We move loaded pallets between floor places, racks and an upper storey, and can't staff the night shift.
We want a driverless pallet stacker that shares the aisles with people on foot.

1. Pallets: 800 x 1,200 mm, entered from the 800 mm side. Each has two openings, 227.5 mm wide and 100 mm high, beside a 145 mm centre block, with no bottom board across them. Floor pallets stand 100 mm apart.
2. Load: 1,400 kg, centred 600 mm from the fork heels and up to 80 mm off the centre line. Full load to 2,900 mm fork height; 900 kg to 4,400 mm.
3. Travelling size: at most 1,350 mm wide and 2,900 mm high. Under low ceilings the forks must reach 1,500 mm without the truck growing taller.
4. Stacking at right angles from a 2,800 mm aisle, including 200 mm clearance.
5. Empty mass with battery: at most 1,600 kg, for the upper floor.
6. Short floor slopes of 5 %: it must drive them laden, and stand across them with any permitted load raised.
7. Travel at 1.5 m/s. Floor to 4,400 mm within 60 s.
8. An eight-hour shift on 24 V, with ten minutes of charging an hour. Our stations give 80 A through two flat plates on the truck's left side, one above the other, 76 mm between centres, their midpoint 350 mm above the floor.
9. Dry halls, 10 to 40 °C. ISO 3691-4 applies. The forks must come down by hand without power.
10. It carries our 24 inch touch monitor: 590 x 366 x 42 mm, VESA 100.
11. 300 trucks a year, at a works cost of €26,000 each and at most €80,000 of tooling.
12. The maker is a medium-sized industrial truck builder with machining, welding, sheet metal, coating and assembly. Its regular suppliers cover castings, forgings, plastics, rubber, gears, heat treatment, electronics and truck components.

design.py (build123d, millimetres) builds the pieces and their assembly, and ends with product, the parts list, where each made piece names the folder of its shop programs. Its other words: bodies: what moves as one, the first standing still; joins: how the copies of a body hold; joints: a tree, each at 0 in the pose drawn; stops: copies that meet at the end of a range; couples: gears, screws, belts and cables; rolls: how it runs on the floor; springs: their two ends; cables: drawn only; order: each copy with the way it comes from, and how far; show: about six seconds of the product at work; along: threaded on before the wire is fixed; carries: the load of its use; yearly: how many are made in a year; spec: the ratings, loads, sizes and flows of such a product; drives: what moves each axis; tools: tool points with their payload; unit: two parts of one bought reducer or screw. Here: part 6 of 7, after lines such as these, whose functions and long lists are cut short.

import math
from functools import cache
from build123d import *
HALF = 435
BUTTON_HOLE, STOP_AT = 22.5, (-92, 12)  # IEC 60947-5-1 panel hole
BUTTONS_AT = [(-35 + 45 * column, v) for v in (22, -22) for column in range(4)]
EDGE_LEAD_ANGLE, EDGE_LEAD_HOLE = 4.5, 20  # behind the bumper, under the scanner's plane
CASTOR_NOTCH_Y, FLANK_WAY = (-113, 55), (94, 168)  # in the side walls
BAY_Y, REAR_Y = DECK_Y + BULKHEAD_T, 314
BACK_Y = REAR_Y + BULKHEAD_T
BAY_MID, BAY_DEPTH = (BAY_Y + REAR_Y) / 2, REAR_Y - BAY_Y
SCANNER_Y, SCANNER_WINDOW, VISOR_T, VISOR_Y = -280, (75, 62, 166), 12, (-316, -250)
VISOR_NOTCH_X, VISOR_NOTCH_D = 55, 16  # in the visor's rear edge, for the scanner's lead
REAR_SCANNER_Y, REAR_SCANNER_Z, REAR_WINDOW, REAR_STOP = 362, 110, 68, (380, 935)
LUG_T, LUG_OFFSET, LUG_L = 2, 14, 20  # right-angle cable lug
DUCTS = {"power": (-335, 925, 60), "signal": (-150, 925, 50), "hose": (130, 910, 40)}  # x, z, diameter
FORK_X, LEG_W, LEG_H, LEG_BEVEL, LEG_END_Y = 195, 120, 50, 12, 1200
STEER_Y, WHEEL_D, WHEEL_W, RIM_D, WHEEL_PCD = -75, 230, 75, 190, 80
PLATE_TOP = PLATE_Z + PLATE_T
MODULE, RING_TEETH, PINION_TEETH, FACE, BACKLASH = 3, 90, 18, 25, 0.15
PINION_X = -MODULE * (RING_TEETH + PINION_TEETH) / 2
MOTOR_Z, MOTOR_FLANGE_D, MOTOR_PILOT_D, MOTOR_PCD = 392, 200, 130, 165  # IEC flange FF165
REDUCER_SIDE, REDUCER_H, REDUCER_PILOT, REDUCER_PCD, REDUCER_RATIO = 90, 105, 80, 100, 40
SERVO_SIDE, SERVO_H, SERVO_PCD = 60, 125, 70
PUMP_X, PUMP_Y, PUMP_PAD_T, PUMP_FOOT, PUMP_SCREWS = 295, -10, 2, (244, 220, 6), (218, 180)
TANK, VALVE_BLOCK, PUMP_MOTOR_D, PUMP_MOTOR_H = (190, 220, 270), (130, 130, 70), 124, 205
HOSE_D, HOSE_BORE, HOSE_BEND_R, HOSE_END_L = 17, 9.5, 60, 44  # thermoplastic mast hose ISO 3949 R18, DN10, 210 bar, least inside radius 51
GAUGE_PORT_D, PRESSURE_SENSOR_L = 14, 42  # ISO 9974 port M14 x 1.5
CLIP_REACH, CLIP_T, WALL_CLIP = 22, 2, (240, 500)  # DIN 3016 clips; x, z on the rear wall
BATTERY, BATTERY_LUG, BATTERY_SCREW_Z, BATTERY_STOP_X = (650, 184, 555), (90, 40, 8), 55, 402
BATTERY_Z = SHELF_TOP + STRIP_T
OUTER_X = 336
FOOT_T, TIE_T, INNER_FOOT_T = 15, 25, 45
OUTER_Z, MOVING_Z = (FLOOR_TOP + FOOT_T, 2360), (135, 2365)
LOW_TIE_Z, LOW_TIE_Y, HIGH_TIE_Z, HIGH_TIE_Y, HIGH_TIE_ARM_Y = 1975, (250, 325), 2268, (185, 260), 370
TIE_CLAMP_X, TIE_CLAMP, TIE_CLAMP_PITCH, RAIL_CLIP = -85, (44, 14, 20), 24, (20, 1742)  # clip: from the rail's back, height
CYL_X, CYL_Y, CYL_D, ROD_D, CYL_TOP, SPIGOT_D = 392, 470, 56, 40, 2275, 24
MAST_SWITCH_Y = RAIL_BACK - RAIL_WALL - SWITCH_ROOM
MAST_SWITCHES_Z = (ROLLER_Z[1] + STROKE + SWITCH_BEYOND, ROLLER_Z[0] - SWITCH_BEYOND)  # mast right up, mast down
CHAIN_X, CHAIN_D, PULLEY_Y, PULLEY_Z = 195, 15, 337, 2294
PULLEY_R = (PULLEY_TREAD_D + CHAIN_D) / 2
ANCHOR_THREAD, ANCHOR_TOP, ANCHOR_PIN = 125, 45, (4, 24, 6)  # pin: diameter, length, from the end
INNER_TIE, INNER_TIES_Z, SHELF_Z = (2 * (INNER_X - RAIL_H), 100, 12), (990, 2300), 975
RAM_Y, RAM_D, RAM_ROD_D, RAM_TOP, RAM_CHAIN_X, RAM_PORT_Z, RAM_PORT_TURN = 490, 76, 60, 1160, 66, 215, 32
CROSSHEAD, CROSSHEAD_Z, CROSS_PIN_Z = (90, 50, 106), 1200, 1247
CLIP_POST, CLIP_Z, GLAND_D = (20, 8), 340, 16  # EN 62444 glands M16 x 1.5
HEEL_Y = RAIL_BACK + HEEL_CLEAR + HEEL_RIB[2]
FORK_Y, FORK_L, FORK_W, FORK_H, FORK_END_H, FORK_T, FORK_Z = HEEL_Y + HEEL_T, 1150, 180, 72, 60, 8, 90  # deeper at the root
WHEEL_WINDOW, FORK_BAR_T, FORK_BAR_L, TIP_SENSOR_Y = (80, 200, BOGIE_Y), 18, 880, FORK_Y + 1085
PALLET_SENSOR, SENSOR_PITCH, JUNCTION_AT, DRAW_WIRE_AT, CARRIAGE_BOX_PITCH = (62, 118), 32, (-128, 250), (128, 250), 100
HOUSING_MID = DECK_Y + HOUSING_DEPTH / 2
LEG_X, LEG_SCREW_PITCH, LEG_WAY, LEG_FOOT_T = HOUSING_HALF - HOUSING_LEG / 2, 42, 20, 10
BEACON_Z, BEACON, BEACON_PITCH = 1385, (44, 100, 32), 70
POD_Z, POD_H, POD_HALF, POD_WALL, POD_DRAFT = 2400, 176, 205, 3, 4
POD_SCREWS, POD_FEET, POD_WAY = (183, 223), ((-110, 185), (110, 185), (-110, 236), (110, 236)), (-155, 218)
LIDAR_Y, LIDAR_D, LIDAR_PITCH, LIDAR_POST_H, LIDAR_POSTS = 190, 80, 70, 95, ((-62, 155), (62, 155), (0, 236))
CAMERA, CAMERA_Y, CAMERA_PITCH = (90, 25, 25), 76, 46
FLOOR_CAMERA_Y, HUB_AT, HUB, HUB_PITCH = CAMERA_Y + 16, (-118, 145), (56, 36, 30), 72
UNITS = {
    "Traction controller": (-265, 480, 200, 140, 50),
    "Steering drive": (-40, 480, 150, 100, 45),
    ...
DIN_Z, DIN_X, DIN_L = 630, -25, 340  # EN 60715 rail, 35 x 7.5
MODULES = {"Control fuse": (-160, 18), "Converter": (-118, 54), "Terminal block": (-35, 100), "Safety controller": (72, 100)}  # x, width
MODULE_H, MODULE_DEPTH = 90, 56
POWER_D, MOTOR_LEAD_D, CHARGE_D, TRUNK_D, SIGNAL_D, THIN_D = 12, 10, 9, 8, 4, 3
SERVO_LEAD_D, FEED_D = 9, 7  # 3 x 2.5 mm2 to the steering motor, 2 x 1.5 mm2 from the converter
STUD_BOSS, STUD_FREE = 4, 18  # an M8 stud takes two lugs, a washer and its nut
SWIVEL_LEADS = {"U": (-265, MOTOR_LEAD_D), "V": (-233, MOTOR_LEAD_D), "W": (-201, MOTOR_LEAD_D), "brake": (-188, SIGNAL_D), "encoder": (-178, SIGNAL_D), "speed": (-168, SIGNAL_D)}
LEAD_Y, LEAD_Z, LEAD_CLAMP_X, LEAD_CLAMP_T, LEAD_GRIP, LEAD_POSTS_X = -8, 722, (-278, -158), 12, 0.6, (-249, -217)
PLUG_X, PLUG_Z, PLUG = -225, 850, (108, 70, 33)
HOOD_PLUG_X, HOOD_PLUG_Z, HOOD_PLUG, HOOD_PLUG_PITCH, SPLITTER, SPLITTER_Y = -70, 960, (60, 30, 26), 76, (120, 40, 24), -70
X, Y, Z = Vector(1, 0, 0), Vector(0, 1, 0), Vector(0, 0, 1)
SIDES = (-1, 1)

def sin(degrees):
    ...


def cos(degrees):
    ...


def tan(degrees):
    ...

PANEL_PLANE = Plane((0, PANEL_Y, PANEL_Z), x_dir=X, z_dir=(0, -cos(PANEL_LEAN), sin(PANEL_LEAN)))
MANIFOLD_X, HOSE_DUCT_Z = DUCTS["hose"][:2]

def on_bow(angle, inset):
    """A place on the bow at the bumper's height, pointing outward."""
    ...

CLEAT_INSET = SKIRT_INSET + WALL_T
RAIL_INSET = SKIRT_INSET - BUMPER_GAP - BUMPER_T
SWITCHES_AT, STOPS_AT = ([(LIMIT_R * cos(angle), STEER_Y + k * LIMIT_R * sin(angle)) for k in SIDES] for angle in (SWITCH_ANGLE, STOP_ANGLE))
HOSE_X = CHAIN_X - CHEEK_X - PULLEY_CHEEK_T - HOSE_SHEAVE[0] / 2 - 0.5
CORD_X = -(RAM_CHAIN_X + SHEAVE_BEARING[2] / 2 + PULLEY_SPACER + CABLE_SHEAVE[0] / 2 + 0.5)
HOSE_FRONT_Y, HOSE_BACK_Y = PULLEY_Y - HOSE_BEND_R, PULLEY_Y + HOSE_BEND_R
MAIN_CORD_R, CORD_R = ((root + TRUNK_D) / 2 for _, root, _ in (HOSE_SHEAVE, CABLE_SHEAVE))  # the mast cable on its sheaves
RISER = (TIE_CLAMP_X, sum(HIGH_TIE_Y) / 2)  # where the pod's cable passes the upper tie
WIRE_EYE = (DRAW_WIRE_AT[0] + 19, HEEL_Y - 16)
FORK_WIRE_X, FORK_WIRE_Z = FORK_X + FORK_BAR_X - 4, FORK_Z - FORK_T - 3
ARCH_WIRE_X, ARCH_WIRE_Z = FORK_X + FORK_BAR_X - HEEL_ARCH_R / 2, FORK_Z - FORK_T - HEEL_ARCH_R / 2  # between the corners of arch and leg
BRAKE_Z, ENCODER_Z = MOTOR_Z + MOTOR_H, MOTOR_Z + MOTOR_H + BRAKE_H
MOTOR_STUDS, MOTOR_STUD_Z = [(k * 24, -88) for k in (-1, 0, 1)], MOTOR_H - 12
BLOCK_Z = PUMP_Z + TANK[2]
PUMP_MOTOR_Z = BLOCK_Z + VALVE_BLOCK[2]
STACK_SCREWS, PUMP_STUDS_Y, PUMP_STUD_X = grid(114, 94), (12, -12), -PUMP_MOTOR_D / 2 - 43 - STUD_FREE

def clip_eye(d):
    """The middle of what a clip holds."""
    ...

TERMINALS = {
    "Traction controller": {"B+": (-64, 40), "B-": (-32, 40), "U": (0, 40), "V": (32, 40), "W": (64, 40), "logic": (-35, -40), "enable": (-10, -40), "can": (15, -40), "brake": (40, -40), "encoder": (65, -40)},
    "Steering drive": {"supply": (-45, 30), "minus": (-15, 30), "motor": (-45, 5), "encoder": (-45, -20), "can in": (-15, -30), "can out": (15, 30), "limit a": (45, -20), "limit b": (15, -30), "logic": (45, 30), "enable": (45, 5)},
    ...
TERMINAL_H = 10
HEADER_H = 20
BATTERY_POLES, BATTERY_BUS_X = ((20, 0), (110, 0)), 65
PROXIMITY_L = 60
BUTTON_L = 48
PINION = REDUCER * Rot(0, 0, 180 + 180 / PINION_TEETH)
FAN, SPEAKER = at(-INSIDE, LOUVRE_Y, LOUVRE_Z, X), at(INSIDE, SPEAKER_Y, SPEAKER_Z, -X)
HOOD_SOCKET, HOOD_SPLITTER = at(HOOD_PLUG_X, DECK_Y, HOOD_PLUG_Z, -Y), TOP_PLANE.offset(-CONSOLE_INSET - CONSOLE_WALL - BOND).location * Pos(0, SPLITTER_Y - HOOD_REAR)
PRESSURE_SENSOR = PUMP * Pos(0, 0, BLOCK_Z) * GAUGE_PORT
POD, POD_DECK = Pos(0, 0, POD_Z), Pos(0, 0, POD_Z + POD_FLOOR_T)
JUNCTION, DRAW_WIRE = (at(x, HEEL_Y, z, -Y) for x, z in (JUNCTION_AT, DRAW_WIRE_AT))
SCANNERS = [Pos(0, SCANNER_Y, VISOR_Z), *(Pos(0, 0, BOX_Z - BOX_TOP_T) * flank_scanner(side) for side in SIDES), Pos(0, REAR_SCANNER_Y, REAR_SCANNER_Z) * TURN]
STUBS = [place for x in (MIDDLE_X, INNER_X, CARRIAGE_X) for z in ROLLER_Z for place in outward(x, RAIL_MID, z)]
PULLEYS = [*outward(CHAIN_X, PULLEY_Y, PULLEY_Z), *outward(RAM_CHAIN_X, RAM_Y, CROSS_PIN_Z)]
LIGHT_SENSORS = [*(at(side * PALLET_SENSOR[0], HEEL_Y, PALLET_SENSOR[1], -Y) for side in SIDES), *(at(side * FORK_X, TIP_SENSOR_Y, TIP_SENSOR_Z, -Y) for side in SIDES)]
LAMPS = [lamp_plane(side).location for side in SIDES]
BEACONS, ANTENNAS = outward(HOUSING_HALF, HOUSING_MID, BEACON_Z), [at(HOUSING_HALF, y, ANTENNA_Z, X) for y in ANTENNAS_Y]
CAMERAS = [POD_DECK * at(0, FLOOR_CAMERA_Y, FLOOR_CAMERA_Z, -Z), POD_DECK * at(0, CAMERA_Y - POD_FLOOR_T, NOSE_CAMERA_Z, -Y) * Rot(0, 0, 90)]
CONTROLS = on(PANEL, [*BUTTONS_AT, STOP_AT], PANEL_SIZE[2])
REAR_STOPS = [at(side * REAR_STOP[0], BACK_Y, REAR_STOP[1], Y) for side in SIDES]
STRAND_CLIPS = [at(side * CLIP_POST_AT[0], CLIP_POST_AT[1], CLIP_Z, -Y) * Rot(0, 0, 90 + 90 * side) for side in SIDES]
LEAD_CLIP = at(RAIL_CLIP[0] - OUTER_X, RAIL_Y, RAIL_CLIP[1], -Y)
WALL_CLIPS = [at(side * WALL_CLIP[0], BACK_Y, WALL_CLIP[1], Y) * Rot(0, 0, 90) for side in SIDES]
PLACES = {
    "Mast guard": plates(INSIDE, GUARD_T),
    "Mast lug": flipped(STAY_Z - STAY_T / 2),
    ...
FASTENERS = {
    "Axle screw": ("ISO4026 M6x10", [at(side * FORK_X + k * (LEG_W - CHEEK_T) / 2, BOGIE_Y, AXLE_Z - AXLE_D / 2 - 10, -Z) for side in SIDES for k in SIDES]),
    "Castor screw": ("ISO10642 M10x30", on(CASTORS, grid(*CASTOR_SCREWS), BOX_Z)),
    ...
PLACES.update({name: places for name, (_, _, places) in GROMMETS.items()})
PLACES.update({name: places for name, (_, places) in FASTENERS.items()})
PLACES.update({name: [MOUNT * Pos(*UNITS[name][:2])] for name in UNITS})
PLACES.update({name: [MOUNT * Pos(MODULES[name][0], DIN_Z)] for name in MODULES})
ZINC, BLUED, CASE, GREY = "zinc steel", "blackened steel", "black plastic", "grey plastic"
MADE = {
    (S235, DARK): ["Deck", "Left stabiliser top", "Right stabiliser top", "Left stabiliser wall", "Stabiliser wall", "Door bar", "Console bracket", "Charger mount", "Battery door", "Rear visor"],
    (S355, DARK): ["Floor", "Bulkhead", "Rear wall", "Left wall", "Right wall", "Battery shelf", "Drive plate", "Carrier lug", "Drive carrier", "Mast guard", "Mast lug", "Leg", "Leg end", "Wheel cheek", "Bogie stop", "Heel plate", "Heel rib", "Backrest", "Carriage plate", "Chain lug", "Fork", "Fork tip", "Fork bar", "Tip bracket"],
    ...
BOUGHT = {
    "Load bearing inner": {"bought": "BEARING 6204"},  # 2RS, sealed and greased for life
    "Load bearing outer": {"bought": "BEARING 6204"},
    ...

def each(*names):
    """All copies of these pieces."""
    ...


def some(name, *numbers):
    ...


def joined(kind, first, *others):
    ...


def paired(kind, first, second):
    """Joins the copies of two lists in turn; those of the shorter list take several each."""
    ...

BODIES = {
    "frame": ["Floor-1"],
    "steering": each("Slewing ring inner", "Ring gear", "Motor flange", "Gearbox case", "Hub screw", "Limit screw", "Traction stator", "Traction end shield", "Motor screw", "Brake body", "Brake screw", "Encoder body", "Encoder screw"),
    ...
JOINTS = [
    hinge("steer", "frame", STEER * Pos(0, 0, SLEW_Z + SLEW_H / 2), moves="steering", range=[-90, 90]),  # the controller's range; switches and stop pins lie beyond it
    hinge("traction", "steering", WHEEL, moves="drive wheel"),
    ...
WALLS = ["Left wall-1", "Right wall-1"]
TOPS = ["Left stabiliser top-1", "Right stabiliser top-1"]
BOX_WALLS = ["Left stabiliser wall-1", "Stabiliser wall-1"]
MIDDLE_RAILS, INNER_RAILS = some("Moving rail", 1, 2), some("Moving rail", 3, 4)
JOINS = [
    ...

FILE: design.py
    *(join for name in ("Housing band-1", "Housing arch-1") for join in joined("weld", name, *each("Housing foot"))),
    *paired("overmould", each("Load tyre"), each("Load hub")),
    *paired("press", each("Load hub"), each("Load bearing outer")),
    *paired("press", each("Bogie rocker"), each("Bogie bush")),
    *(join for k in (1, 3) for rocker in some("Bogie rocker", k, k + 1) for join in joined("press", rocker, *some("Load axle", k, k + 1))),
    *paired("press", each("Chain anchor"), each("Anchor pin")),
    *paired("press", each("Roller stub"), each("Roller inner")),
    *paired("press", each("Roller stub"), each("Thrust pad")),
    *paired("press", some("Stop block", 1, 2, 5, 6), each("Guide pad")),
    *paired("press", each("Chain pulley"), each("Pulley bearing outer")),
    *joined("snap", "Mounting rail-1", *each(*MODULES)),
    *joined("solder", "IO board-1", *each("Board plug")),  # only the header is soldered, its plug pulls out
    *joined("press", "Battery socket-1", "Battery plug-1"),  # held by its sprung contacts and pulled by hand
    *joined("press", "Hood socket-1", "Hood plug-1"),  # likewise
    *joined("glue", "Bumper rail-1", "Safety edge-1"),
    *joined("glue", "Hood-1", *each("Console", "Hood bracket")),
    *joined("glue", "Console-1", "Hood splitter-1"),
]


# ---------------------------------------------------------------- order of assembly


def put(copies_, way=None, travel=60):
    return {"put": [copies_] if isinstance(copies_, str) else copies_, **({"from": list(way), "travel": travel} if way is not None else {})}


def sides(copies_, travel=60, way=X):
    """Left and right copies, each from its own side."""
    return [put(copy, side * way, travel) for copy, side in zip(copies_, SIDES * len(copies_))]


def fitted(name, *numbers, travel=None, back=False):
    """Copies that go in along their own axes; those that point the same way go in together."""
    ways = {}
    for k in numbers or range(1, len(PLACES[name]) + 1):
        way = Plane(PLACES[name][k - 1]).z_dir * (-1 if back else 1)
        ways.setdefault(tuple(round(v, 6) + 0.0 for v in way), []).append(f"{name}-{k}")
    travel = travel or 10 + int((FASTENERS.get(name, ("x40",))[0] + "x40").split("x")[1])
    return [put(group_, way, travel) for way, group_ in ways.items()]


def led_in(copies_, *moves):
    """Several straight moves, from the place outward."""
    return {"put": copies_, "path": [list(move) for move in moves]}


def group(name, *steps):
    return {"group": name, "steps": list(steps)}


def members(step):
    """The copies that a group is built of."""
    return [copy for inner in step.get("steps", ()) for copy in members(inner)] + [copy for copy in step.get("put", ()) if copy[0] != "@"]


def guide(k, block):
    return group(f"guide {k}", put(f"Stop block-{block}"), *fitted("Guide shim", k, travel=20), *fitted("Guide pad", k, travel=20))


def rollers(*numbers):
    steps = [put([f"Roller inner-{k}", f"Roller outer-{k}"], Plane(STUBS[k - 1]).z_dir, 40) for k in numbers]
    return [*steps, *fitted("Pad shim", *numbers, travel=20), *fitted("Thrust pad", *numbers, travel=20)]


def anchors(*numbers):
    """Each anchor drops in with its upper nut on; a pin keeps the lower one from running off."""
    steps = [step for k in numbers for step in (group(f"anchor {k}", put(f"Chain anchor-{k}"), put(f"Anchor collar-{k}", -Z, ANCHOR_THREAD)), put(f"@anchor {k}", Z, ANCHOR_THREAD))]
    return [*steps, *fitted("Anchor nut", *numbers, travel=75), *fitted("Anchor pin", *numbers, travel=25)]


def pulley(k):
    bearing = put([f"Pulley bearing inner-{k}", f"Pulley bearing outer-{k}"], Plane(PULLEYS[k - 1]).z_dir, 40)
    return group(f"pulley {k}", put(f"Chain pulley-{k}"), bearing, *fitted("Pulley washer", 2 * k - 1, 2 * k))


def load_wheel(k):
    left, right = ([f"Load bearing inner-{n}", f"Load bearing outer-{n}"] for n in (2 * k - 1, 2 * k))
    bearings = [put(left, -X, 20), put(f"Wheel sleeve-{k}", X, 80), put(right, X, 20)]
    return group(f"load wheel {k}", put(f"Load hub-{k}"), {**put(f"Load tyre-{k}"), "in_place": "poured"}, *bearings, put(f"Load axle-{k}", X, LEG_W), *fitted("Wheel spacer", 2 * k - 1, 2 * k))


def bogie(k):
    """Both wheels are pressed between the rockers, and the whole is pinned into its leg from below."""
    first, second = 2 * k - 1, 2 * k
    rockers = [group(f"rocker {n}", put(f"Bogie rocker-{n}"), *fitted("Bogie bush", n)) for n in (first, second)]
    steps = [put(f"@rocker {first}"), put(f"@load wheel {first}", X), put(f"@load wheel {second}", X), put(f"@rocker {second}", X)]
    return [*rockers, load_wheel(first), load_wheel(second), group(f"bogie {k}", *steps), put(f"@bogie {k}", -Z, 100), put(f"Bogie pin-{k}", SIDES[k - 1] * X, LEG_W + 10)]


def unit(*names):
    """The parts of one bought unit."""
    return each(*names)


CHASSIS = [
    put("Floor-1"),
    put(each("Leg"), Y, 450),
    put(each("Leg end"), Y),
    put(each("Wheel cheek"), Y),
    put(each("Bogie stop"), Z),
    put("Bulkhead-1", Z),
    put("Battery shelf-1", Y),
    put("Rear wall-1", Z, 920),
    *sides(each("Door bar")),
    put("Deck-1", Z),
    *sides(WALLS),
    put("Drive plate-1", -Y, 340),
    put(each("Carrier lug"), Z),
    put(each("Skirt cleat"), -Z, 330),
    put("Rear visor-1", Y),
    put(each("Mast guard"), Y, 250),
    put(each("Mast lug"), Y, 250),
    put(each("Console bracket"), -Y),
    *sides(TOPS),
    *sides(BOX_WALLS),
    put("Charger mount-1", -X),
]

RUNNING_GEAR = [
    *bogie(1),
    *bogie(2),
    *fitted("Axle screw"),
    put(each("Castor shim"), -Z, 200),
    *(put([*(f"{name}-{k}" for name in ("Castor plate", "Castor fork", "Castor arm", "Castor wheel")), *some("Castor spring", 2 * k - 1, 2 * k)], -Z, 200) for k in (1, 2)),
    *fitted("Castor screw"),
    *fitted("Side sensor"),
    *fitted("Sensor nut", travel=12),
    *(put(copy, -Z, 200) for copy in some("Safety scanner", 2, 3, 4)),
    *fitted("Flank screw"),
    *fitted("Scanner screw", 3, 4),
]

DRIVES = [
    put("Drive carrier-1", -Z, 350),
    *fitted("Carrier washer"),
    *fitted("Carrier screw"),
    put(unit("Slewing ring outer", "Slewing ring inner"), -Z, 350),
    *fitted("Slew screw"),
    group("gear", put("Ring gear-1"), *fitted("Limit screw")),
    put("@gear", -Z, 340),
    group("wheel", put(unit("Gearbox case", "Gearbox input", "Gearbox layshaft", "Gearbox output")), put(unit("Drive wheel centre", "Drive wheel tyre"), -X), *fitted("Wheel screw")),
    led_in(["@wheel"], -100 * Z, -350 * Y),
    put("Motor flange-1", Z),
    *fitted("Hub screw"),
    led_in(each("Steering stop") + some("Limit switch", 1, 2), 90 * Z, -400 * Y),
    *fitted("Switch nut", 1, 2, travel=30),
    put(unit("Traction stator", "Traction end shield", "Traction rotor"), Z, 80),
    *fitted("Motor screw", travel=650),
    put(unit("Brake body", "Brake disc"), Z, 90),
    *fitted("Brake screw"),
    put(unit("Encoder body", "Encoder disc"), Z),
    *fitted("Encoder screw"),
    group("reducer", put(unit("Reducer case", "Reducer output", "Reducer sun")), put("Pinion key-1", Plane(PINION).x_dir, 10), put("Steering pinion-1", -Z), put("Pinion washer-1", -Z), *fitted("Pinion screw")),
    put("@reducer", Z, 90),
    *fitted("Reducer screw"),
    put(unit("Steering stator", "Steering rotor"), Z),
    *fitted("Servo screw"),
    put("Pump pad-1", Z),
    *fitted("Pump washer"),
    group("pump", put("Oil tank-1"), put("Valve block-1", Z, 260), put("Pump motor-1", Z), *fitted("Stack screw", travel=300), *fitted("Hose end", 5), put("Pressure sensor-1", Y)),
    led_in(["@pump"], 25 * Z, -350 * Y),
    *fitted("Pump screw"),
    put("Manifold-1", Y),
    *fitted("Manifold screw"),
    *fitted("Hose end", 1, 2, 3, 4, travel=20),
    *fitted("Hose clip", 1, 2),
    *fitted("Clip screw", 1, 2),
]

ELECTRICS = [
    *fitted("Power grommet", travel=400, back=True),
    *fitted("Hose grommet", 1, travel=400, back=True),
    *fitted("Hose grommet", 2),
    *fitted("Signal grommet", 1, travel=400, back=True),
    *fitted("Signal grommet", 2),
    *fitted("Charger grommet", back=True, travel=100),
    *fitted("Flank grommet", back=True, travel=100),
    put("Fan-1", X),
    *fitted("Fan screw"),
    put("Speaker-1", -X),
    *fitted("Speaker screw"),
    group(
        "electrics",
        put("Electrics plate-1"),
        *fitted("Lead post"),
        *fitted("Lead post screw"),
        put(each(*UNITS, "Mounting rail"), -Y),
        *fitted("Unit screw"),
        *fitted("Rail screw"),
        put(each(*MODULES), -Y),
        *fitted("Standoff"),
        group("board", put("IO board-1"), put(each("Board plug"), -Y)),
        put("@board", -Y),
        *fitted("Board screw"),
    ),
    put("@electrics", -Y, 400),
    *fitted("Mount screw"),
    *(put(copy, -Y) for copy in each("Lead clamp")),
    *fitted("Lead clamp washer"),
    *fitted("Lead clamp screw"),
    put("Battery socket-1", -Y),
    *fitted("Socket screw"),
    put("Hood socket-1", -Y),
    *fitted("Hood socket screw"),
    group("charger", put("Charger pad-1"), put(each("Charge contact"), -X), *fitted("Contact stud"), *(step for name in ("Contact nut", "Charge lug", "Lug nut") for step in fitted(name))),
    put("@charger", -X),
    *fitted("Pad screw"),
]

CARRIAGE = group(
    "carriage",
    put("Heel plate-1"),
    put(each("Fork bar"), Y),
    put(each("Fork"), Z, 80),
    put(each("Fork tip"), Y),
    put(each("Heel rib"), -Y),
    put(each("Tip bracket"), -Z),
    put("Backrest-1", Z),
    put(each("Carriage plate", "Chain lug"), -Y),
    *fitted("Roller stub", 9, 10, 11, 12),
    *rollers(9, 10, 11, 12),
    *anchors(7, 8),
    *fitted("Light sensor"),
    *fitted("Sensor screw"),
    put(each("Junction box", "Height encoder"), -Y),
    *fitted("Box screw"),
)

INNER_FRAME = group(
    "inner frame",
    put("Inner foot-1"),
    *sides(INNER_RAILS),
    put(each("Inner tie"), -Y),
    put("Ram shelf-1", Y),
    put(each("Clip post"), Z),
    *fitted("Roller stub", 5, 6, 7, 8),
    *rollers(5, 6, 7, 8),
    *anchors(3, 4, 5, 6),
    put(unit("Ram barrel", "Ram rod"), Z, 900),
    *fitted("Cylinder washer", 3),
    *fitted("Cylinder screw", 3),
    *fitted("Hose end", 8),
    *fitted("Cable gland", 3),
    put(["Cable clip-1", "Hose clip-3"], -Y),
    *fitted("Clip screw", 3, 4),
    CARRIAGE,
    put("@carriage", Z, MOVING_Z[1]),
    *fitted("Stop block", 3, 4, back=True),
    *fitted("Stop screw", 5, 6, 7, 8),
    pulley(3),
    pulley(4),
    group(
        "crosshead",
        put("Crosshead pin-1"),
        *(put(copy, X, 220) for copy in ("Cable sheave-1", "@pulley 3", "Crosshead-1", "@pulley 4", "Circlip-3")),
    ),
    put("@crosshead", Z),
    *fitted("Crosshead screw"),
    put("Chain guard-1", Z),
    *fitted("Guard screw"),
)

MIDDLE_FRAME = group(
    "middle frame",
    put("Middle foot-1"),
    put(MIDDLE_RAILS, Z),
    put("Middle head-1", Z),
    put("Head rib-1", Z),
    put(each("Head gusset"), Z),
    put(each("Chain keeper"), -Z),
    put(each("Pulley cheek"), -Z),
    *fitted("Roller stub", 1, 2, 3, 4),
    *rollers(1, 2, 3, 4),
    INNER_FRAME,
    put("@inner frame", Z, MOVING_Z[1] + 50),
    guide(1, 1),
    guide(2, 2),
    put(["@guide 1", "@guide 2"], Z, 100),
    *fitted("Stop screw", 1, 2, 3, 4),
    pulley(1),
    pulley(2),
    put(["@pulley 1", "@pulley 2"], -Y, 100),
    put(some("Pulley shim", 1, 2, 3, 4), -Y, 100),
    put(each("Hose sheave"), -Y, 100),
    *fitted("Pulley pin", travel=100, back=True),
    *fitted("Pulley shim", 5, 6, travel=8),
    *fitted("Circlip", 1, 2, travel=8),
)

MAST = group(
    "mast",
    put("Outer foot-1"),
    put(each("Outer rail"), Z),
    put(["Lower tie-1", *each("Mast stay")], -Y),
    *sides(each("Frame plate")),
    put(each("Upper tie", "Pod beam"), -Y, 150),
    *sides([some("Cylinder saddle", 1, 2), some("Cylinder saddle", 3, 4)]),
    put("Wire eye-1", Z),
    *anchors(1, 2),
    *(put([f"Lift barrel-{k}", f"Lift rod-{k}"], Z, 2000) for k in (1, 2)),
    *sides(each("Cylinder strap")),
    *fitted("Strap screw"),
    *fitted("Spherical washer"),
    *fitted("Cone seat"),
    put("Bulkhead union-1", -Z),
    put("Union nut-1", Z),
    *fitted("Union screw"),
    put(["Tie clamp-1", "Lead clip-1"], -Y),
    *fitted("Tie clamp washer"),
    *fitted("Tie clamp screw"),
    *fitted("Clip screw", 5),
    *fitted("Hose end", 6, 7, 9, 10),
    *fitted("Cable gland", 1, 2),
    MIDDLE_FRAME,
    put("@middle frame", Z, MOVING_Z[1] + 100),
    # The outer guides go in while the middle frame still hangs 100 above its place.
    guide(3, 5),
    guide(4, 6),
    {**led_in(["@guide 3", "@guide 4"], 45 * Z, 150 * Y), "aside": {copy: [0, 0, 100] for copy in members(MIDDLE_FRAME)}},
    *fitted("Stop screw", 9, 10, 11, 12),
    *fitted("Cylinder washer", 1, 2),
    *fitted("Cylinder screw", 1, 2),
    *fitted("Limit switch", 3, 4),
    *fitted("Switch nut", 3, 4),
)

SCREEN_HOUSING = group(
    "screen housing",
    put("Housing face-1"),
    put(each("Cover post", "Bridge post"), Y),
    put(each("Housing band", "Housing arch"), Y),
    put(each("Housing foot"), -Z),
    *fitted("Beacon"),
    *fitted("Beacon screw"),
    *fitted("Antenna"),
    *fitted("Antenna nut"),
    put("Screen bridge-1", Y),
    *fitted("Bridge screw"),
    put(unit("Screen case", "Screen glass", "Screen panel"), -Y),
    *fitted("Screen screw"),
    put("Housing back-1", Y),
    *fitted("Back screw"),
)

SENSOR_POD = [
    group("cameras", put("Camera bracket-1"), put("Camera shelf-1", Y), *fitted("Camera", 1), *fitted("Camera screw", 1, 2), *fitted("Camera", 2), *fitted("Camera screw", 3, 4)),
    group("pod", put("Pod floor-1"), put(each("Lidar post"), Z), *fitted("Post screw"), put("@cameras", Z), put("Pod hub-1", Z), *fitted("Bracket screw")),
    put("@pod", Z),
    *fitted("Pod screw"),
    *fitted("Pod grommet"),
    group("lidar", put("Lidar plate-1"), put("Navigation lidar-1", Z), *fitted("Lidar screw")),
    put("@lidar", Z),
    *fitted("Lidar plate screw"),
    put("Pod shell-1", Z, 230),
    *fitted("Shell screw"),
]

BATTERY_BAY = [
    *(led_in([copy], 15 * Z, 900 * X) for copy in each("Slide strip")),
    *fitted("Strip screw"),
    put("Battery-1", X, 800),
    *(led_in([copy], 15 * Z, side * 120 * X) for copy, side in zip(each("Battery clamp"), SIDES)),
    *fitted("Battery screw"),
    *(led_in(some("Clamp screw", *numbers), 30 * Z, side * 120 * X) for side, numbers in zip(SIDES, ((1, 2), (3, 4)))),
    *(led_in([copy], 30 * Z, side * 60 * X) for copy, side in zip(each("Battery stop"), SIDES)),
    put("Battery plug-1", X, 30),
    *(put([f"Stop button body-{k}", f"Stop button knob-{k}"], Y, 55) for k in (2, 3)),
    *(led_in([copy], -60 * Y, -110 * Z, side * 120 * X) for copy, side in zip(some("Panel nut", 10, 11), SIDES)),
    *(led_in([copy], 10.5 * Z, side * 40 * X) for copy, side in zip(each("Battery door"), SIDES)),
    *fitted("Door screw"),
]

COVERS = [
    group(
        "skirt",
        put("Skirt-1"),
        put("Scanner niche-1", Y),
        put("Visor-1", -Y),
        *fitted("Skirt grommet"),
        put("Safety scanner-1", -Y, 80),
        *fitted("Scanner screw", 1, 2),
        *fitted("Bumper post"),
        put("Bumper rail-1", -Y),
        *fitted("Bumper screw"),
        put("Safety edge-1", -Y),
    ),
    put("@skirt", -Y, 150),
    *fitted("Skirt screw"),
    group(
        "hood",
        put("Hood-1"),
        put(each("Console", "Hood bracket"), Y, 400),
        put("Button plate-1", PANEL_PLANE.z_dir),
        *fitted("Button plate screw"),
        *fitted("Button plate nut"),
        put(each("Black button", "Green button", "Mode selector", "Key switch"), PANEL_PLANE.z_dir),
        put(["Stop button body-1", "Stop button knob-1"], PANEL_PLANE.z_dir),
        *fitted("Panel nut", *range(1, len(CONTROLS) + 1)),
        put("Hood splitter-1", -Z),
        *(step for name in ("Lamp board", "Lamp lens", "Lamp screw", "Lamp washer", "Lamp nut") for step in fitted(name)),
    ),
    put("Hood plug-1", -Y),
    put("@hood", -Y, 420),
    *fitted("Console washer"),
    *fitted("Hood screw"),
]

# Each weldment is painted between its last weld and its first screw, and chains, hoses and wiring go in before the covers
ORDER = [
    *CHASSIS,
    *RUNNING_GEAR,
    *ELECTRICS,
    *DRIVES,
    SCREEN_HOUSING,
    put("@screen housing", Z),
    *(led_in(some("Housing screw", *numbers), -150 * Z, side * 120 * X) for side, numbers in zip(SIDES, ((1, 2), (3, 4)))),
    *(led_in([copy], -150 * Z, side * 120 * X) for copy, side in zip(each("Deck grommet"), SIDES)),
    MAST,
    put("@mast", Y, 1150),
    *(put(some(name, 1, 2, 4, 5), Z, 1000) for name in ("Mast washer", "Foot bolt")),
    *(led_in(some(name, 3, 6), 60 * Z, 100 * Y) for name in ("Mast washer", "Foot bolt")),
    *fitted("Mast washer", 7, 8),
    *fitted("Stay bolt"),
    *fitted("Cylinder washer", 4, 5),
    *fitted("Cylinder screw", 4, 5),
    *SENSOR_POD,
    *BATTERY_BAY,
    *COVERS,
]



RED_LEAD, BLACK_LEAD, MOTOR_LEAD, SIGNAL_LEAD = "#b3261e rubber", "black rubber", "#e2751d rubber", "#55595e rubber"
BEND = 3.4  # radius, in diameters


def run(d, corners, body="frame"):
    """Points along a line of corners, each rounded to the cable's bend."""
    points = [Vector(corner) for corner in corners]
    ways = [(b - a).normalized() for a, b in zip(points, points[1:])]
    through = [(points[0], ways[0])]
    for p, u, v in zip(points[1:], ways, ways[1:]):
        half = u.get_angle(v) / 2
        if half > 0.1:
            radius = HOSE_BEND_R if d == HOSE_D else BEND * d
            reach, middle = radius * tan(half), p + (v - u).normalized() * radius * (1 / cos(half) - 1)
            through += [(p - u * reach, u), *[(middle, (u + v).normalized())] * (half > 25), (p + v * reach, v)]
    through.append((points[-1], ways[-1]))
    return [[body, [round(c, 1) for c in p], [round(c, 3) for c in way]] for p, way in through]


def cable(d, finish, *corners, body="frame"):
    return {"d": d, "finish": finish, "through": run(d, corners, body)}


def moving_cable(d, finish, *stretches):
    return {"d": d, "finish": finish, "through": [point for stretch in stretches for point in stretch]}


def over(body, x, y, z, radius=PULLEY_R):
    """Up the front of a pulley and down its back."""
    return [[body, [x, round(y - radius * cos(a), 2), round(z + radius * sin(a), 2)], [0, round(sin(a), 4), round(cos(a), 4)]] for a in range(0, 181, 45)]


def tip(name, key):
    """The end of a terminal."""
    height = STUD_BOSS + STUD_FREE if key.isupper() else TERMINAL_H
    return (PLACES[name][0] * Pos(*TERMINALS[name][key], (UNITS[name][4] if name in UNITS else MODULE_DEPTH) + height)).position


def pole(plug, along):
    return (PLACES["Board plug"][plug] * Pos(along, 0, HEADER_H)).position


def lug(name, key, d=POWER_D):
    """Where a cable's lug lies on a stud."""
    return tip(name, key) - Y * d / 2


def out(point, lane):
    """Straight out from a terminal to a lane in front of the electrics plate."""
    return [point, Vector(point.X, lane, point.Z)]


def patch(start, end, lane, *via, d=SIGNAL_D, finish=SIGNAL_LEAD):
    """From terminal to terminal; via: corners (x, z) in the lane."""
    return cable(d, finish, *out(start, lane), *((x, lane, z) for x, z in via), *out(end, lane)[::-1])


def spot(place, x=0, y=0, z=0):
    return (place * Pos(x, y, z)).position


def hose_end(k, beyond=0):
    return spot(PLACES["Hose end"][k - 1], z=HOSE_END_L + beyond)


def duct(start, lane, x, z, y):
    """From a terminal up and through the signal duct, off its middle by x and z, as far as y."""
    x, z = DUCTS["signal"][0] + x, DUCTS["signal"][1] + z
    return [*out(start, lane), (start.X, lane, z), (x, lane, z), (x, y, z)]


def chain(x, y, z, first, second, bodies):
    ends = [[body, list(spot(PLACES["Chain anchor"][k], z=ANCHOR_TOP)), [0, 0, way]] for body, k, way in zip(bodies[::2], (first, second), (1, -1))]
    return moving_cable(CHAIN_D, BLUED, ends[:1], over(bodies[1], x, y, z), ends[1:])


def swivel_lead(key, finish, z, end):
    """Up through the clamp, then free: over the steering axis and down to the turning motor."""
    x, d = SWIVEL_LEADS[key]
    if key == "speed":
        start = tip(SAFETY, key)
        rise = [*out(start, 8), (x, 8, start.Z), (x, LEAD_Y, LEAD_Z - 40)]
    else:
        start = tip(CONTROLLER, key)
        rise = out(start, LEAD_Y) if key.isupper() else [*out(start, LEAD_Y), (x, LEAD_Y, start.Z + 1.5 * (x - start.X))]
    fixed = [*rise, (x, LEAD_Y, z), (end[0], LEAD_Y, z), (end[0], STEER_Y + 12, z)]
    return moving_cable(d, finish, run(d, fixed), run(d, [(end[0], end[1], end[2] + 3 * d), end], "steering"))


def to_hood_socket(start, lane, x):
    """From a terminal up over the electrics plate and into the socket from below."""
    end = spot(HOOD_SOCKET, x, -HOOD_PLUG[1] / 2, 14)
    return cable(SIGNAL_D, SIGNAL_LEAD, *out(start, lane), (start.X, lane, 893 + x / 4), (end.X, end.Y, 893 + x / 4), end)


def from_splitter(x, y, *corners):
    return cable(SIGNAL_D, SIGNAL_LEAD, *(spot(HOOD_SPLITTER, x, y, -SPLITTER[2] - drop) for drop in (0, 30)), *corners)


CONTROLLER, DRIVE, CONTACTOR, BLOCK, SAFETY = "Traction controller", "Steering drive", "Main contactor", "Terminal block", "Safety controller"
PUMP_DRIVE, MINUS, PLUS, PRECHARGE = "Pump controller", "Minus bar", "Plus bar", "Precharge relay"
TIE_TOP, POD_LANE = LOW_TIE_Z + TIE_T, LOW_TIE_Y[0] - TRUNK_D / 2
BATTERY_TOP, PLUG_Y, BAY_LANE = BATTERY_Z + BATTERY[2] + 18, REAR_Y - PLUG[2] / 2, BACK_Y + 23
POLE_Z = (PLUG_Z - 18, PLUG_Z + 18)
PUMP_STUDS = [Vector(PUMP_X + PUMP_STUD_X, PUMP_Y + y, PUMP_MOTOR_Z + 100) for y in PUMP_STUDS_Y]
SERVO_SIGNAL, SERVO_POWER = (Vector(PINION_X + side * 8.4, STEER_Y + 41, 583) for side in SIDES)
STUD_ENDS = [spot(place, -LUG_OFFSET, 0, LUG_L) for place in PLACES["Charge lug"]]
LEFT_CLIP, RIGHT_CLIP, CORD_CLIP, RAIL_EYE = (spot(place, CLIP_REACH, 0, clip_eye(d)[1]) for place, d in zip((*WALL_CLIPS, STRAND_CLIPS[0], LEAD_CLIP), (HOSE_D, HOSE_D, TRUNK_D, SIGNAL_D)))
HOSE_REACH = HOSE_BEND_R + 2
HEEL_LANE = HEEL_Y - 9
HUB_TOP = POD_DECK * Pos(*HUB_AT, HUB[2])
BARREL_LANE = -(OUTER_X + CYL_X - CYL_D / 2) / 2  # between the left rail and its cylinder
MAST_SWITCH_WAYS = (
    [RAIL_EYE - 700 * Z, RAIL_EYE + 60 * Z, (-400, 400, 1900), (-400, 400, 2100), (BARREL_LANE, 430, 2150), (BARREL_LANE, MAST_SWITCH_Y, 2180), (-400, MAST_SWITCH_Y, 2220)],
    [(BARREL_LANE, 395, 917), (BARREL_LANE, MAST_SWITCH_Y, 917), (-400, MAST_SWITCH_Y, 890)],
)

CHAINS_AND_HOSES = [
    *(chain(side * CHAIN_X, PULLEY_Y, PULLEY_Z, k, k + 2, ("frame", "middle frame", "inner frame")) for k, side in enumerate(SIDES)),
    *(chain(side * RAM_CHAIN_X, RAM_Y, CROSS_PIN_Z, k + 4, k + 6, ("inner frame", "ram", "carriage")) for k, side in enumerate(SIDES)),
    cable(HOSE_D, BLACK_LEAD, hose_end(5), hose_end(5, HOSE_REACH + 2), (MANIFOLD_X, hose_end(5).Y, HOSE_DUCT_Z), (MANIFOLD_X, hose_end(1).Y, HOSE_DUCT_Z), hose_end(1)),
    cable(HOSE_D, BLACK_LEAD, hose_end(2), hose_end(2, 70), (hose_end(2, 70).X, LEFT_CLIP.Y, LEFT_CLIP.Z), (-CYL_X, LEFT_CLIP.Y, LEFT_CLIP.Z), hose_end(6, HOSE_REACH), hose_end(6)),
    cable(HOSE_D, BLACK_LEAD, hose_end(4), hose_end(4, 100), (MANIFOLD_X, RIGHT_CLIP.Y, RIGHT_CLIP.Z), (CYL_X, RIGHT_CLIP.Y, RIGHT_CLIP.Z), hose_end(7, HOSE_REACH), hose_end(7)),
    cable(HOSE_D, BLACK_LEAD, hose_end(3), hose_end(3, HOSE_REACH), hose_end(3, HOSE_REACH) + 300 * Z, hose_end(9, 290), hose_end(9)),
    moving_cable(
        HOSE_D, BLACK_LEAD,
        run(HOSE_D, [hose_end(10), hose_end(10, 20)]),
        over("middle frame", HOSE_X, PULLEY_Y, PULLEY_Z, HOSE_BEND_R),
        run(HOSE_D, [(HOSE_X, HOSE_BACK_Y, CLIP_Z + 10), (HOSE_X, HOSE_BACK_Y, RAM_PORT_Z), hose_end(8)], "inner frame"),
    ),
]

POWER_LEADS = [
    *(cable(POWER_D, finish, (x, BAY_MID, BATTERY_TOP), (x, BAY_MID, z), (-45, PLUG_Y, z), (PLUG_X + 1.3 * PLUG[0], PLUG_Y, z)) for (x, _), z, finish in zip(BATTERY_POLES, POLE_Z, (RED_LEAD, BLACK_LEAD))),
    cable(POWER_D, RED_LEAD, (PLUG_X - PLUG[0] / 2, PLUG_Y, POLE_Z[0]), (-350, PLUG_Y, POLE_Z[0]), (-350, 190, 915), (-350, 55, 915), lug("Main fuse", "IN")),
    cable(POWER_D, BLACK_LEAD, (PLUG_X - PLUG[0] / 2, PLUG_Y, POLE_Z[1]), (-320, PLUG_Y, POLE_Z[1]), (-320, 190, 920), (-320, 2, 920), *out(tip(MINUS, "BATTERY"), 2)[::-1]),
    cable(POWER_D, RED_LEAD, lug("Main fuse", "OUT"), lug("Main fuse", "OUT") - 35 * Z, lug(CONTACTOR, "IN") + 35 * Z, lug(CONTACTOR, "IN")),
    cable(POWER_D, RED_LEAD, lug(CONTACTOR, "OUT"), lug(CONTACTOR, "OUT") + 16 * Z, lug(PLUS, "FEED")),
    cable(POWER_D, RED_LEAD, lug(PLUS, "TRACTION"), (-300, 36, 650), (-322, 16, 570), lug(CONTROLLER, "B+")),
    cable(POWER_D, RED_LEAD, lug(PLUS, "PUMP"), (-170, 38, 684), (102, 38, 684), PUMP_STUDS[0] - 70 * X, PUMP_STUDS[0]),
    cable(POWER_D, RED_LEAD, PUMP_STUDS[0], PUMP_STUDS[0] - 50 * X, (150, 0, 620), lug(PUMP_DRIVE, "B+")),
    cable(POWER_D, BLACK_LEAD, lug(MINUS, "TRACTION"), lug(CONTROLLER, "B-") + 16 * Z, lug(CONTROLLER, "B-")),
    cable(POWER_D, BLACK_LEAD, lug(MINUS, "PUMP"), (-230, 38, 556), (-20, 38, 556), lug(PUMP_DRIVE, "B-")),
    cable(POWER_D, BLACK_LEAD, lug(PUMP_DRIVE, "M-"), (170, 28, 472), (165, -85, 560), (120, -85, 640), PUMP_STUDS[1] - 60 * X, PUMP_STUDS[1]),
    *(swivel_lead(key, MOTOR_LEAD, 850 - 14 * k, (-x, STEER_Y + y, MOTOR_Z + MOTOR_STUD_Z)) for k, (key, (x, y)) in enumerate(zip("UVW", MOTOR_STUDS))),
    cable(CHARGE_D, RED_LEAD, STUD_ENDS[0], (-365, STUD_ENDS[0].Y, STUD_ENDS[0].Z), *out(tip("Charge contactor", "IN"), 0)[::-1]),
    cable(CHARGE_D, BLACK_LEAD, STUD_ENDS[1], (-382, STUD_ENDS[1].Y, STUD_ENDS[1].Z), (-382, -36, 400), (-385, -25, 450), (-385, 45, 510), lug(MINUS, "CHARGE", CHARGE_D)),
    cable(CHARGE_D, RED_LEAD, lug("Charge contactor", "OUT", CHARGE_D), lug("Charge fuse", "OUT", CHARGE_D)),
    cable(POWER_D, RED_LEAD, lug("Charge fuse", "IN"), lug("Main fuse", "OUT")),
    cable(POWER_D, RED_LEAD, lug(PLUS, "STEERING"), lug("Steering fuse", "IN")),
    patch(tip("Steering fuse", "OUT"), tip(DRIVE, "supply"), 14, d=6, finish=RED_LEAD),
    cable(6, BLACK_LEAD, *out(tip(DRIVE, "minus"), 28), (-55, 28, 572), (-95, 45, 572), (-225, 45, 566), lug(MINUS, "STEERING", 6)),
    patch(tip(DRIVE, "motor"), SERVO_POWER, -3, (SERVO_POWER.X, tip(DRIVE, "motor").Z), d=SERVO_LEAD_D, finish=MOTOR_LEAD),
    cable(5, SIGNAL_LEAD, *out(tip(DRIVE, "encoder"), 20), (SERVO_SIGNAL.X, 20, tip(DRIVE, "encoder").Z), (SERVO_SIGNAL.X, -8, 540), *out(SERVO_SIGNAL, -8)[::-1]),
]

CONTROL_LEADS = [
    patch(tip(CONTACTOR, "IN"), tip("Control fuse", "in"), 16, (-250, 672), (-180, 672), finish=RED_LEAD),
    patch(tip("Control fuse", "out"), tip("Converter", "in"), 25, finish=RED_LEAD),
    patch(tip("Converter", "minus"), tip(MINUS, "CONTROL"), 22, finish=BLACK_LEAD),
    patch(tip("Control fuse", "precharge"), tip(PRECHARGE, "in"), 10, (-195, 680), (-195, 790), finish=RED_LEAD),
    patch(tip(PRECHARGE, "out"), tip(PLUS, "TRACTION"), 20, finish=RED_LEAD),
    patch(tip(SAFETY, "precharge"), tip(PRECHARGE, "coil"), 12, (-80, 700), (-80, 845)),
    patch(tip(SAFETY, "mirror"), tip(CONTACTOR, "mirror"), 6),
    patch(tip(BLOCK, "traction"), tip(CONTROLLER, "logic"), 16, (-145, 545), (-145, 468), (-300, 468)),
    patch(tip(BLOCK, "steering"), tip(DRIVE, "logic"), 22),
    patch(tip(BLOCK, "pump"), tip(PUMP_DRIVE, "logic"), 16),
    patch(tip(SAFETY, "steer enable"), tip(DRIVE, "enable"), 0),
    cable(SIGNAL_D, SIGNAL_LEAD, *(spot(PRESSURE_SENSOR, z=PRESSURE_SENSOR_L + back) for back in (0, 16)), (185, 103, BLOCK_Z + 35), (185, 103, DIN_Z), (185, 20, DIN_Z), *out(tip(SAFETY, "pressure"), 20)[::-1]),
    patch(tip("Converter", "out"), tip(BLOCK, "in"), 0, d=FEED_D),
    patch(tip(BLOCK, "computer"), tip("Computer", "supply"), 25),
    patch(tip(BLOCK, "io"), pole(1, 10), 18),
    patch(tip(BLOCK, "safety"), tip(SAFETY, "supply"), 25),
    patch(tip("Computer", "io"), pole(1, -10), 26),
    patch(tip("Computer", "safety"), tip(SAFETY, "computer"), 25),
    patch(tip("Computer", "can"), tip(DRIVE, "can out"), 12, (-10, 560)),
    patch(tip(DRIVE, "can in"), tip(CONTROLLER, "can"), 28, (-55, 420), (-235, 420)),
    patch(tip("Computer", "pump"), tip(PUMP_DRIVE, "can"), 4, (128, 700), (128, 575)),
    cable(SIGNAL_D, SIGNAL_LEAD, *out(tip(PUMP_DRIVE, "valve"), 10), (182, 10, 445), (182, -150, 560), (PUMP_X - 25, -150, BLOCK_Z + 35), (PUMP_X - 25, PUMP_Y - VALVE_BLOCK[1] / 2 - 45, BLOCK_Z + 35)),
    cable(SIGNAL_D, SIGNAL_LEAD, (BATTERY_BUS_X, BAY_MID, BATTERY_TOP), (BATTERY_BUS_X, BAY_MID, PLUG_Z), (-45, PLUG_Y, PLUG_Z), (PLUG_X + 1.3 * PLUG[0], PLUG_Y, PLUG_Z)),
    cable(SIGNAL_D, SIGNAL_LEAD, (PLUG_X - PLUG[0] / 2, PLUG_Y, PLUG_Z), (-335, PLUG_Y, PLUG_Z), (-335, 190, 940), (-335, 24, 940), (-260, 24, 880), (-35, 24, 880), *out(tip("Computer", "battery"), 24)[::-1]),
    patch(tip(SAFETY, "contactor"), tip(CONTACTOR, "coil"), 18, (0, 630), (-225, 630)),
    patch(tip(SAFETY, "enable"), tip(CONTROLLER, "enable"), 22, (48, 545), (-135, 545), (-135, 478), (-275, 478)),
    patch(pole(0, -15), tip("Charge contactor", "coil"), 24, (-272, 746), (-300, 690), (-300, 614), d=SIGNAL_D),
    swivel_lead("brake", SIGNAL_LEAD, 790, (34, STEER_Y - 60, BRAKE_Z + 40)),
    swivel_lead("encoder", SIGNAL_LEAD, 778, (0, STEER_Y - 16, ENCODER_Z + 40)),
    swivel_lead("speed", SIGNAL_LEAD, 766, (0, STEER_Y + 12, ENCODER_Z + 32)),
    cable(SIGNAL_D, SIGNAL_LEAD, *out(tip(SAFETY, "angle"), 14), (-120, 14, 625), (PINION_X, STEER_Y + 30, 625), (PINION_X, STEER_Y, 625), (PINION_X, STEER_Y, PLATE_TOP + REDUCER_H + SERVO_H)),
    cable(THIN_D, SIGNAL_LEAD, *out(tip(DRIVE, "limit a"), 20), (5, 20, 425), spot(PLACES["Limit switch"][1], z=PROXIMITY_L + 18), spot(PLACES["Limit switch"][1], z=PROXIMITY_L)),
    cable(THIN_D, SIGNAL_LEAD, *out(tip(DRIVE, "limit b"), 12), (-100, 12, 450), (-100, SWITCHES_AT[0][1], 450), (*SWITCHES_AT[0], 450), spot(PLACES["Limit switch"][0], z=PROXIMITY_L)),
    cable(THIN_D, SIGNAL_LEAD, *out(tip(BLOCK, "fan"), 6), (-150, 10, 585), (-180, 28, 580), (-375, 30, 565), spot(FAN, 50, 30, 38), spot(FAN, 50, 30, 25)),
    cable(SIGNAL_D, SIGNAL_LEAD, *out(pole(0, -5), 32), (-200, 32, 870), (-150, -20, 888), (100, -20, 888), (200, -15, 945), (375, 15, 945), spot(SPEAKER, z=55), spot(SPEAKER, z=30)),
    patch(pole(0, 5), tip(SAFETY, "pump in"), 16, (-190, 768), (tip(SAFETY, "pump in").X, 768), d=THIN_D),
    cable(THIN_D, SIGNAL_LEAD, *out(tip(SAFETY, "pump out"), -4), (104, -4, 860), (130, -20, 860), (205, -20, 860), (205, -20, PUMP_MOTOR_Z + 120)),
    patch(pole(0, 15), tip(SAFETY, "valve in"), 8, (tip(SAFETY, "valve in").X, 746)),
    cable(SIGNAL_D, SIGNAL_LEAD, *out(tip(SAFETY, "valve out"), 10), (150, -34, BLOCK_Z + 35), (PUMP_X - VALVE_BLOCK[0] / 2 - 55, -34, BLOCK_Z + 35)),
    # The skirt's two leads stay behind it and out of the scanner's plane; both are plugged, and long enough to set the skirt down.
    cable(5, SIGNAL_LEAD, *out(tip(SAFETY, "scanner"), 20), (135, 20, 440), (135, -236, 440), (135, -236, 310), (300, -170, 280), (300, -170, 215), *((VISOR_NOTCH_X, VISOR_Y[1] - 2, z) for z in (215, 135)), (31, -256, 135)),
    cable(SIGNAL_D, SIGNAL_LEAD, *out(tip(SAFETY, "edge"), 20), (145, 20, 450), (145, -240, 450), (145, -240, 300), (310, -180, 270), (310, -180, 110), *(spot(on_bow(EDGE_LEAD_ANGLE, inset)) for inset in (CLEAT_INSET + 30, RAIL_INSET))),
    *(
        cable(5, SIGNAL_LEAD, spot(scanner, 0, 31, -25), (side * (HALF + 15), *FLANK_WAY), (side * 395, *FLANK_WAY), *way, (-120 + 4 * side, y, 378), (-120 + 4 * side, y, 562 - 3 * side), (tip(SAFETY, key).X, y, 562 - 3 * side), *out(tip(SAFETY, key), y)[::-1])
        for scanner, side, key, y, way in zip(SCANNERS[1:3], SIDES, ("left", "right"), (12, 4), ([(-395, 94, 300), (-380, 24, 300), (-380, 24, 378)], [(395, 94, 325), (-372, 94, 325), (-372, 8, 325), (-372, 8, 378)]))
    ),
    # A side sensor's lead passes under the scanner's plane, and rises behind the scanner.
    *(cable(SIGNAL_D, SIGNAL_LEAD, spot(sensor, z=-14), spot(sensor, z=-40), *(spot(scanner, side * 12, y, z) for y, z in ((50, -105), (50, -38), (31, -38)))) for sensor, scanner, side in zip(PLACES["Side sensor"], SCANNERS[1:3], SIDES)),
    cable(5, SIGNAL_LEAD, *duct(tip(SAFETY, "rear"), 2, 9, -16, BAY_LANE + 3), (-60, BAY_LANE + 3, 860), (-60, REAR_SCANNER_Y, REAR_SCANNER_Z - 6), spot(SCANNERS[3], 31, 0, -6)),
    cable(SIGNAL_D, SIGNAL_LEAD, *duct(tip(SAFETY, "rear stops"), 20, -12, 12, 240), (5 - REAR_STOP[0], 240, REAR_STOP[1]), spot(REAR_STOPS[0], 5, z=-BUTTON_L)),
    cable(SIGNAL_D, SIGNAL_LEAD, *(spot(REAR_STOPS[0], -5, z=-BUTTON_L - back) for back in (0, 20)), (0, 254, 960), *(spot(REAR_STOPS[1], z=-BUTTON_L - back) for back in (20, 0))),
    # All that the hood carries hangs on one plug, by a loop that lets the hood come right off before it is unplugged.
    *(to_hood_socket(start, lane, x) for start, lane, x in ((pole(3, 0), 44, -20), (pole(2, -15), 48, -12), (pole(2, 15), 40, -4), (tip("Converter", "key"), 10, 4), (tip(SAFETY, "stop"), 20, 12), (tip(SAFETY, "reset"), 12, 20))),
    cable(TRUNK_D, BLACK_LEAD, spot(HOOD_SOCKET, z=2 * HOOD_PLUG[2]), (HOOD_PLUG_X, -15, HOOD_PLUG_Z), (-300, -15, HOOD_PLUG_Z), (-300, SPLITTER_Y, HOOD_PLUG_Z), spot(HOOD_SPLITTER, -SPLITTER[0] / 2, 0, -SPLITTER[2] / 2)),
    *(from_splitter(0.4 * u, -0.5 * v, spot(control, z=-BUTTON_L - 25), spot(control, z=-BUTTON_L)) for (u, v), control in zip([*BUTTONS_AT, STOP_AT], CONTROLS)),
    *(from_splitter(side * 52, 0, (side * 335, -105, 925), spot(lamp, z=-35), spot(lamp)) for side, lamp in zip(SIDES, LAMPS)),
]

UPPER_LEADS = [
    *(cable(SIGNAL_D, SIGNAL_LEAD, *out(pole(2, side * 5), 56), (-165 + side * 5, 56, 930), (-165 + side * 5, HOUSING_MID + 5, 930), (side * (LEG_X + 3), HOUSING_MID + 5, 945), (side * (LEG_X + 3), HOUSING_MID + 5, BEACON_Z - 100), (side * (LEG_X + 3), HOUSING_MID, BEACON_Z), spot(beacon)) for side, beacon in zip(SIDES, BEACONS)),
    *(cable(SIGNAL_D, BLACK_LEAD, *duct(tip("Computer", key), 28, 16, 6 + 3 * k, HOUSING_MID + 3 * k - 2), (LEG_X - 4, HOUSING_MID + 3 * k - 2, 935), (LEG_X - 4, HOUSING_MID + 3 * k - 2, BEACON_Z), spot(antenna, z=-28), spot(antenna, z=-9)) for k, key, antenna in zip(SIDES, ("aerial a", "aerial b"), ANTENNAS)),
    cable(TRUNK_D, BLACK_LEAD, *duct(tip("Computer", "screen"), 14, -2, 16, HOUSING_MID - 1), (3 - LEG_X, HOUSING_MID - 1, 941), (3 - LEG_X, HOUSING_MID - 1, 1180), (-200, HOUSING_MID - 1, 1180)),
    cable(TRUNK_D, BLACK_LEAD, *duct(tip("Computer", "pod"), 6, -5, -16, BAY_LANE), (TIE_CLAMP_X, BAY_LANE, 1100), (TIE_CLAMP_X, POD_LANE, 1400), (TIE_CLAMP_X, POD_LANE, TIE_TOP + 20), (*RISER, HIGH_TIE_Z - 40), (*RISER, HIGH_TIE_Z + 50), (*POD_WAY, POD_Z - 35), (*POD_WAY, POD_Z + 75), spot(HUB_TOP, -14, 4, 41), spot(HUB_TOP, -14, 4)),
    cable(5, BLACK_LEAD, spot(HUB_TOP, 14, 10), spot(HUB_TOP, 14, 10, 91), (-75, LIDAR_Y, POD_Z + 125), (-LIDAR_PITCH / 2 - 9, LIDAR_Y, POD_Z + 125)),
    cable(SIGNAL_D, BLACK_LEAD, spot(HUB_TOP, 18, -10), spot(HUB_TOP, 18, -10, 22), (-68, FLOOR_CAMERA_Y, POD_Z + 56), *(spot(CAMERAS[0], x, 0, 12) for x in (-68, -CAMERA[0] / 2))),
    cable(SIGNAL_D, BLACK_LEAD, spot(HUB_TOP, 4, -10), spot(HUB_TOP, 4, -10, 91), (-40, CAMERA_Y - 14, POD_Z + 125), (-CAMERA[1] / 2, CAMERA_Y - 14, POD_Z + 125)),
    *(
        cable(SIGNAL_D, SIGNAL_LEAD, *duct(tip(SAFETY, key), 24, 14, up, BAY_LANE - 10), (RAIL_EYE.X, BAY_LANE - 10, 925 + up), (RAIL_EYE.X, 395, 925 + up), *way, (-400, MAST_SWITCH_Y, z), spot(switch, z=PROXIMITY_L))
        for key, up, way, z, switch in zip(("mast up", "mast down"), (-2, -8), MAST_SWITCH_WAYS, MAST_SWITCHES_Z, PLACES["Limit switch"][2:])
    ),

    moving_cable(
        TRUNK_D, BLACK_LEAD,
        run(TRUNK_D, [*duct(tip(SAFETY, "mast"), 8, -2, -4, BAY_LANE + 8), (-HOSE_X, BAY_LANE + 8, 1100), (-HOSE_X, PULLEY_Y - MAIN_CORD_R, 1650), (-HOSE_X, PULLEY_Y - MAIN_CORD_R, TIE_TOP)]),
        over("middle frame", -HOSE_X, PULLEY_Y, PULLEY_Z, MAIN_CORD_R),
        run(TRUNK_D, [CORD_CLIP + 10 * Z, (CORD_CLIP.X, CORD_CLIP.Y, 220), (CORD_X, RAM_Y - CORD_R, 220), (CORD_X, RAM_Y - CORD_R, SHELF_Z + TIE_T)], "inner frame"),
        over("ram", CORD_X, RAM_Y, CROSS_PIN_Z, CORD_R),
        run(TRUNK_D, [(CORD_X, RAM_Y + CORD_R, 420), (CORD_X, RAM_Y + CORD_R, 380), spot(JUNCTION, 14, 75, 32), spot(JUNCTION, 14, 40, 32)], "carriage"),
    ),
    *(cable(SIGNAL_D, SIGNAL_LEAD, spot(JUNCTION, 14 + 5 * side, -40, 12), spot(JUNCTION, 14 + 5 * side, -59 + 3 * side, 12), spot(sensor, 0, 73 + 3 * side, 12), spot(sensor, 0, 13, 12), body="carriage") for side, sensor in zip(SIDES, LIGHT_SENSORS)),
    cable(SIGNAL_D, SIGNAL_LEAD, spot(JUNCTION, 30, -20, 9), (0, HEEL_LANE, 225), spot(DRAW_WIRE, -28, -20, 9), body="carriage"),
    *(
        cable(
            SIGNAL_D, SIGNAL_LEAD, spot(JUNCTION, 3 * side - 17, -40, 14), (JUNCTION_AT[0] + 3 * side - 17, HEEL_Y - 14, 170 + 24 * (side > 0)), *[(-100, HEEL_Y - 5, 194), (140, HEEL_Y - 5, 194), (154, HEEL_Y - 5, 166)] * (side > 0),
            (side * ARCH_WIRE_X, HEEL_Y - 14, 150), *((side * ARCH_WIRE_X, y, ARCH_WIRE_Z) for y in (HEEL_Y - 14, FORK_Y)), (side * FORK_WIRE_X, FORK_Y + 15, FORK_WIRE_Z),
            *((side * (FORK_WIRE_X + 12), FORK_Y + y, FORK_WIRE_Z - 1) for y in (60, FORK_BAR_L + 20)), spot(sensor, side * 55, 0, 40), spot(sensor, side * 50, 0, 9), spot(sensor, side * (SENSOR_PITCH / 2 + 6), 0, 9), body="carriage",
        )
        for side, sensor in zip(SIDES, LIGHT_SENSORS[2:])
    ),
    moving_cable(1, "stainless steel", [["frame", [*WIRE_EYE, OUTER_Z[0] + 8], [0, 0, 1]], ["carriage", [*WIRE_EYE, DRAW_WIRE_AT[1] - 40], [0, 0, 1]]]),
]

CABLES = [*CHAINS_AND_HOSES, *POWER_LEADS, *CONTROL_LEADS, *UPPER_LEADS]


STEER_RATIO = RING_TEETH // PINION_TEETH
LOAD_CENTRE, PAYLOAD_KG = [0, FORK_Y + 600, FORK_Z], 1400
# Load chart, at 600 mm: 1,400 kg up to 2,900 mm of fork height, falling evenly to 900 kg at 4,400 mm, where the lift ends. Within it the truck
# stands on a side slope of 6 % with the load 100 mm off centre.

product = {
    "name": "Driverless triplex pallet stacker",
    "yearly": 300,
    "pieces": {
        **{name: {"folder": name.lower().replace(" ", "_"), "material": material, "finish": finish} for (material, finish), names in MADE.items() for name in names},
        **BOUGHT,
        **{name: {"bought": size} for name, (size, _) in FASTENERS.items()},
    },
    "bodies": BODIES,
    "joins": JOINS,
    "joints": JOINTS,
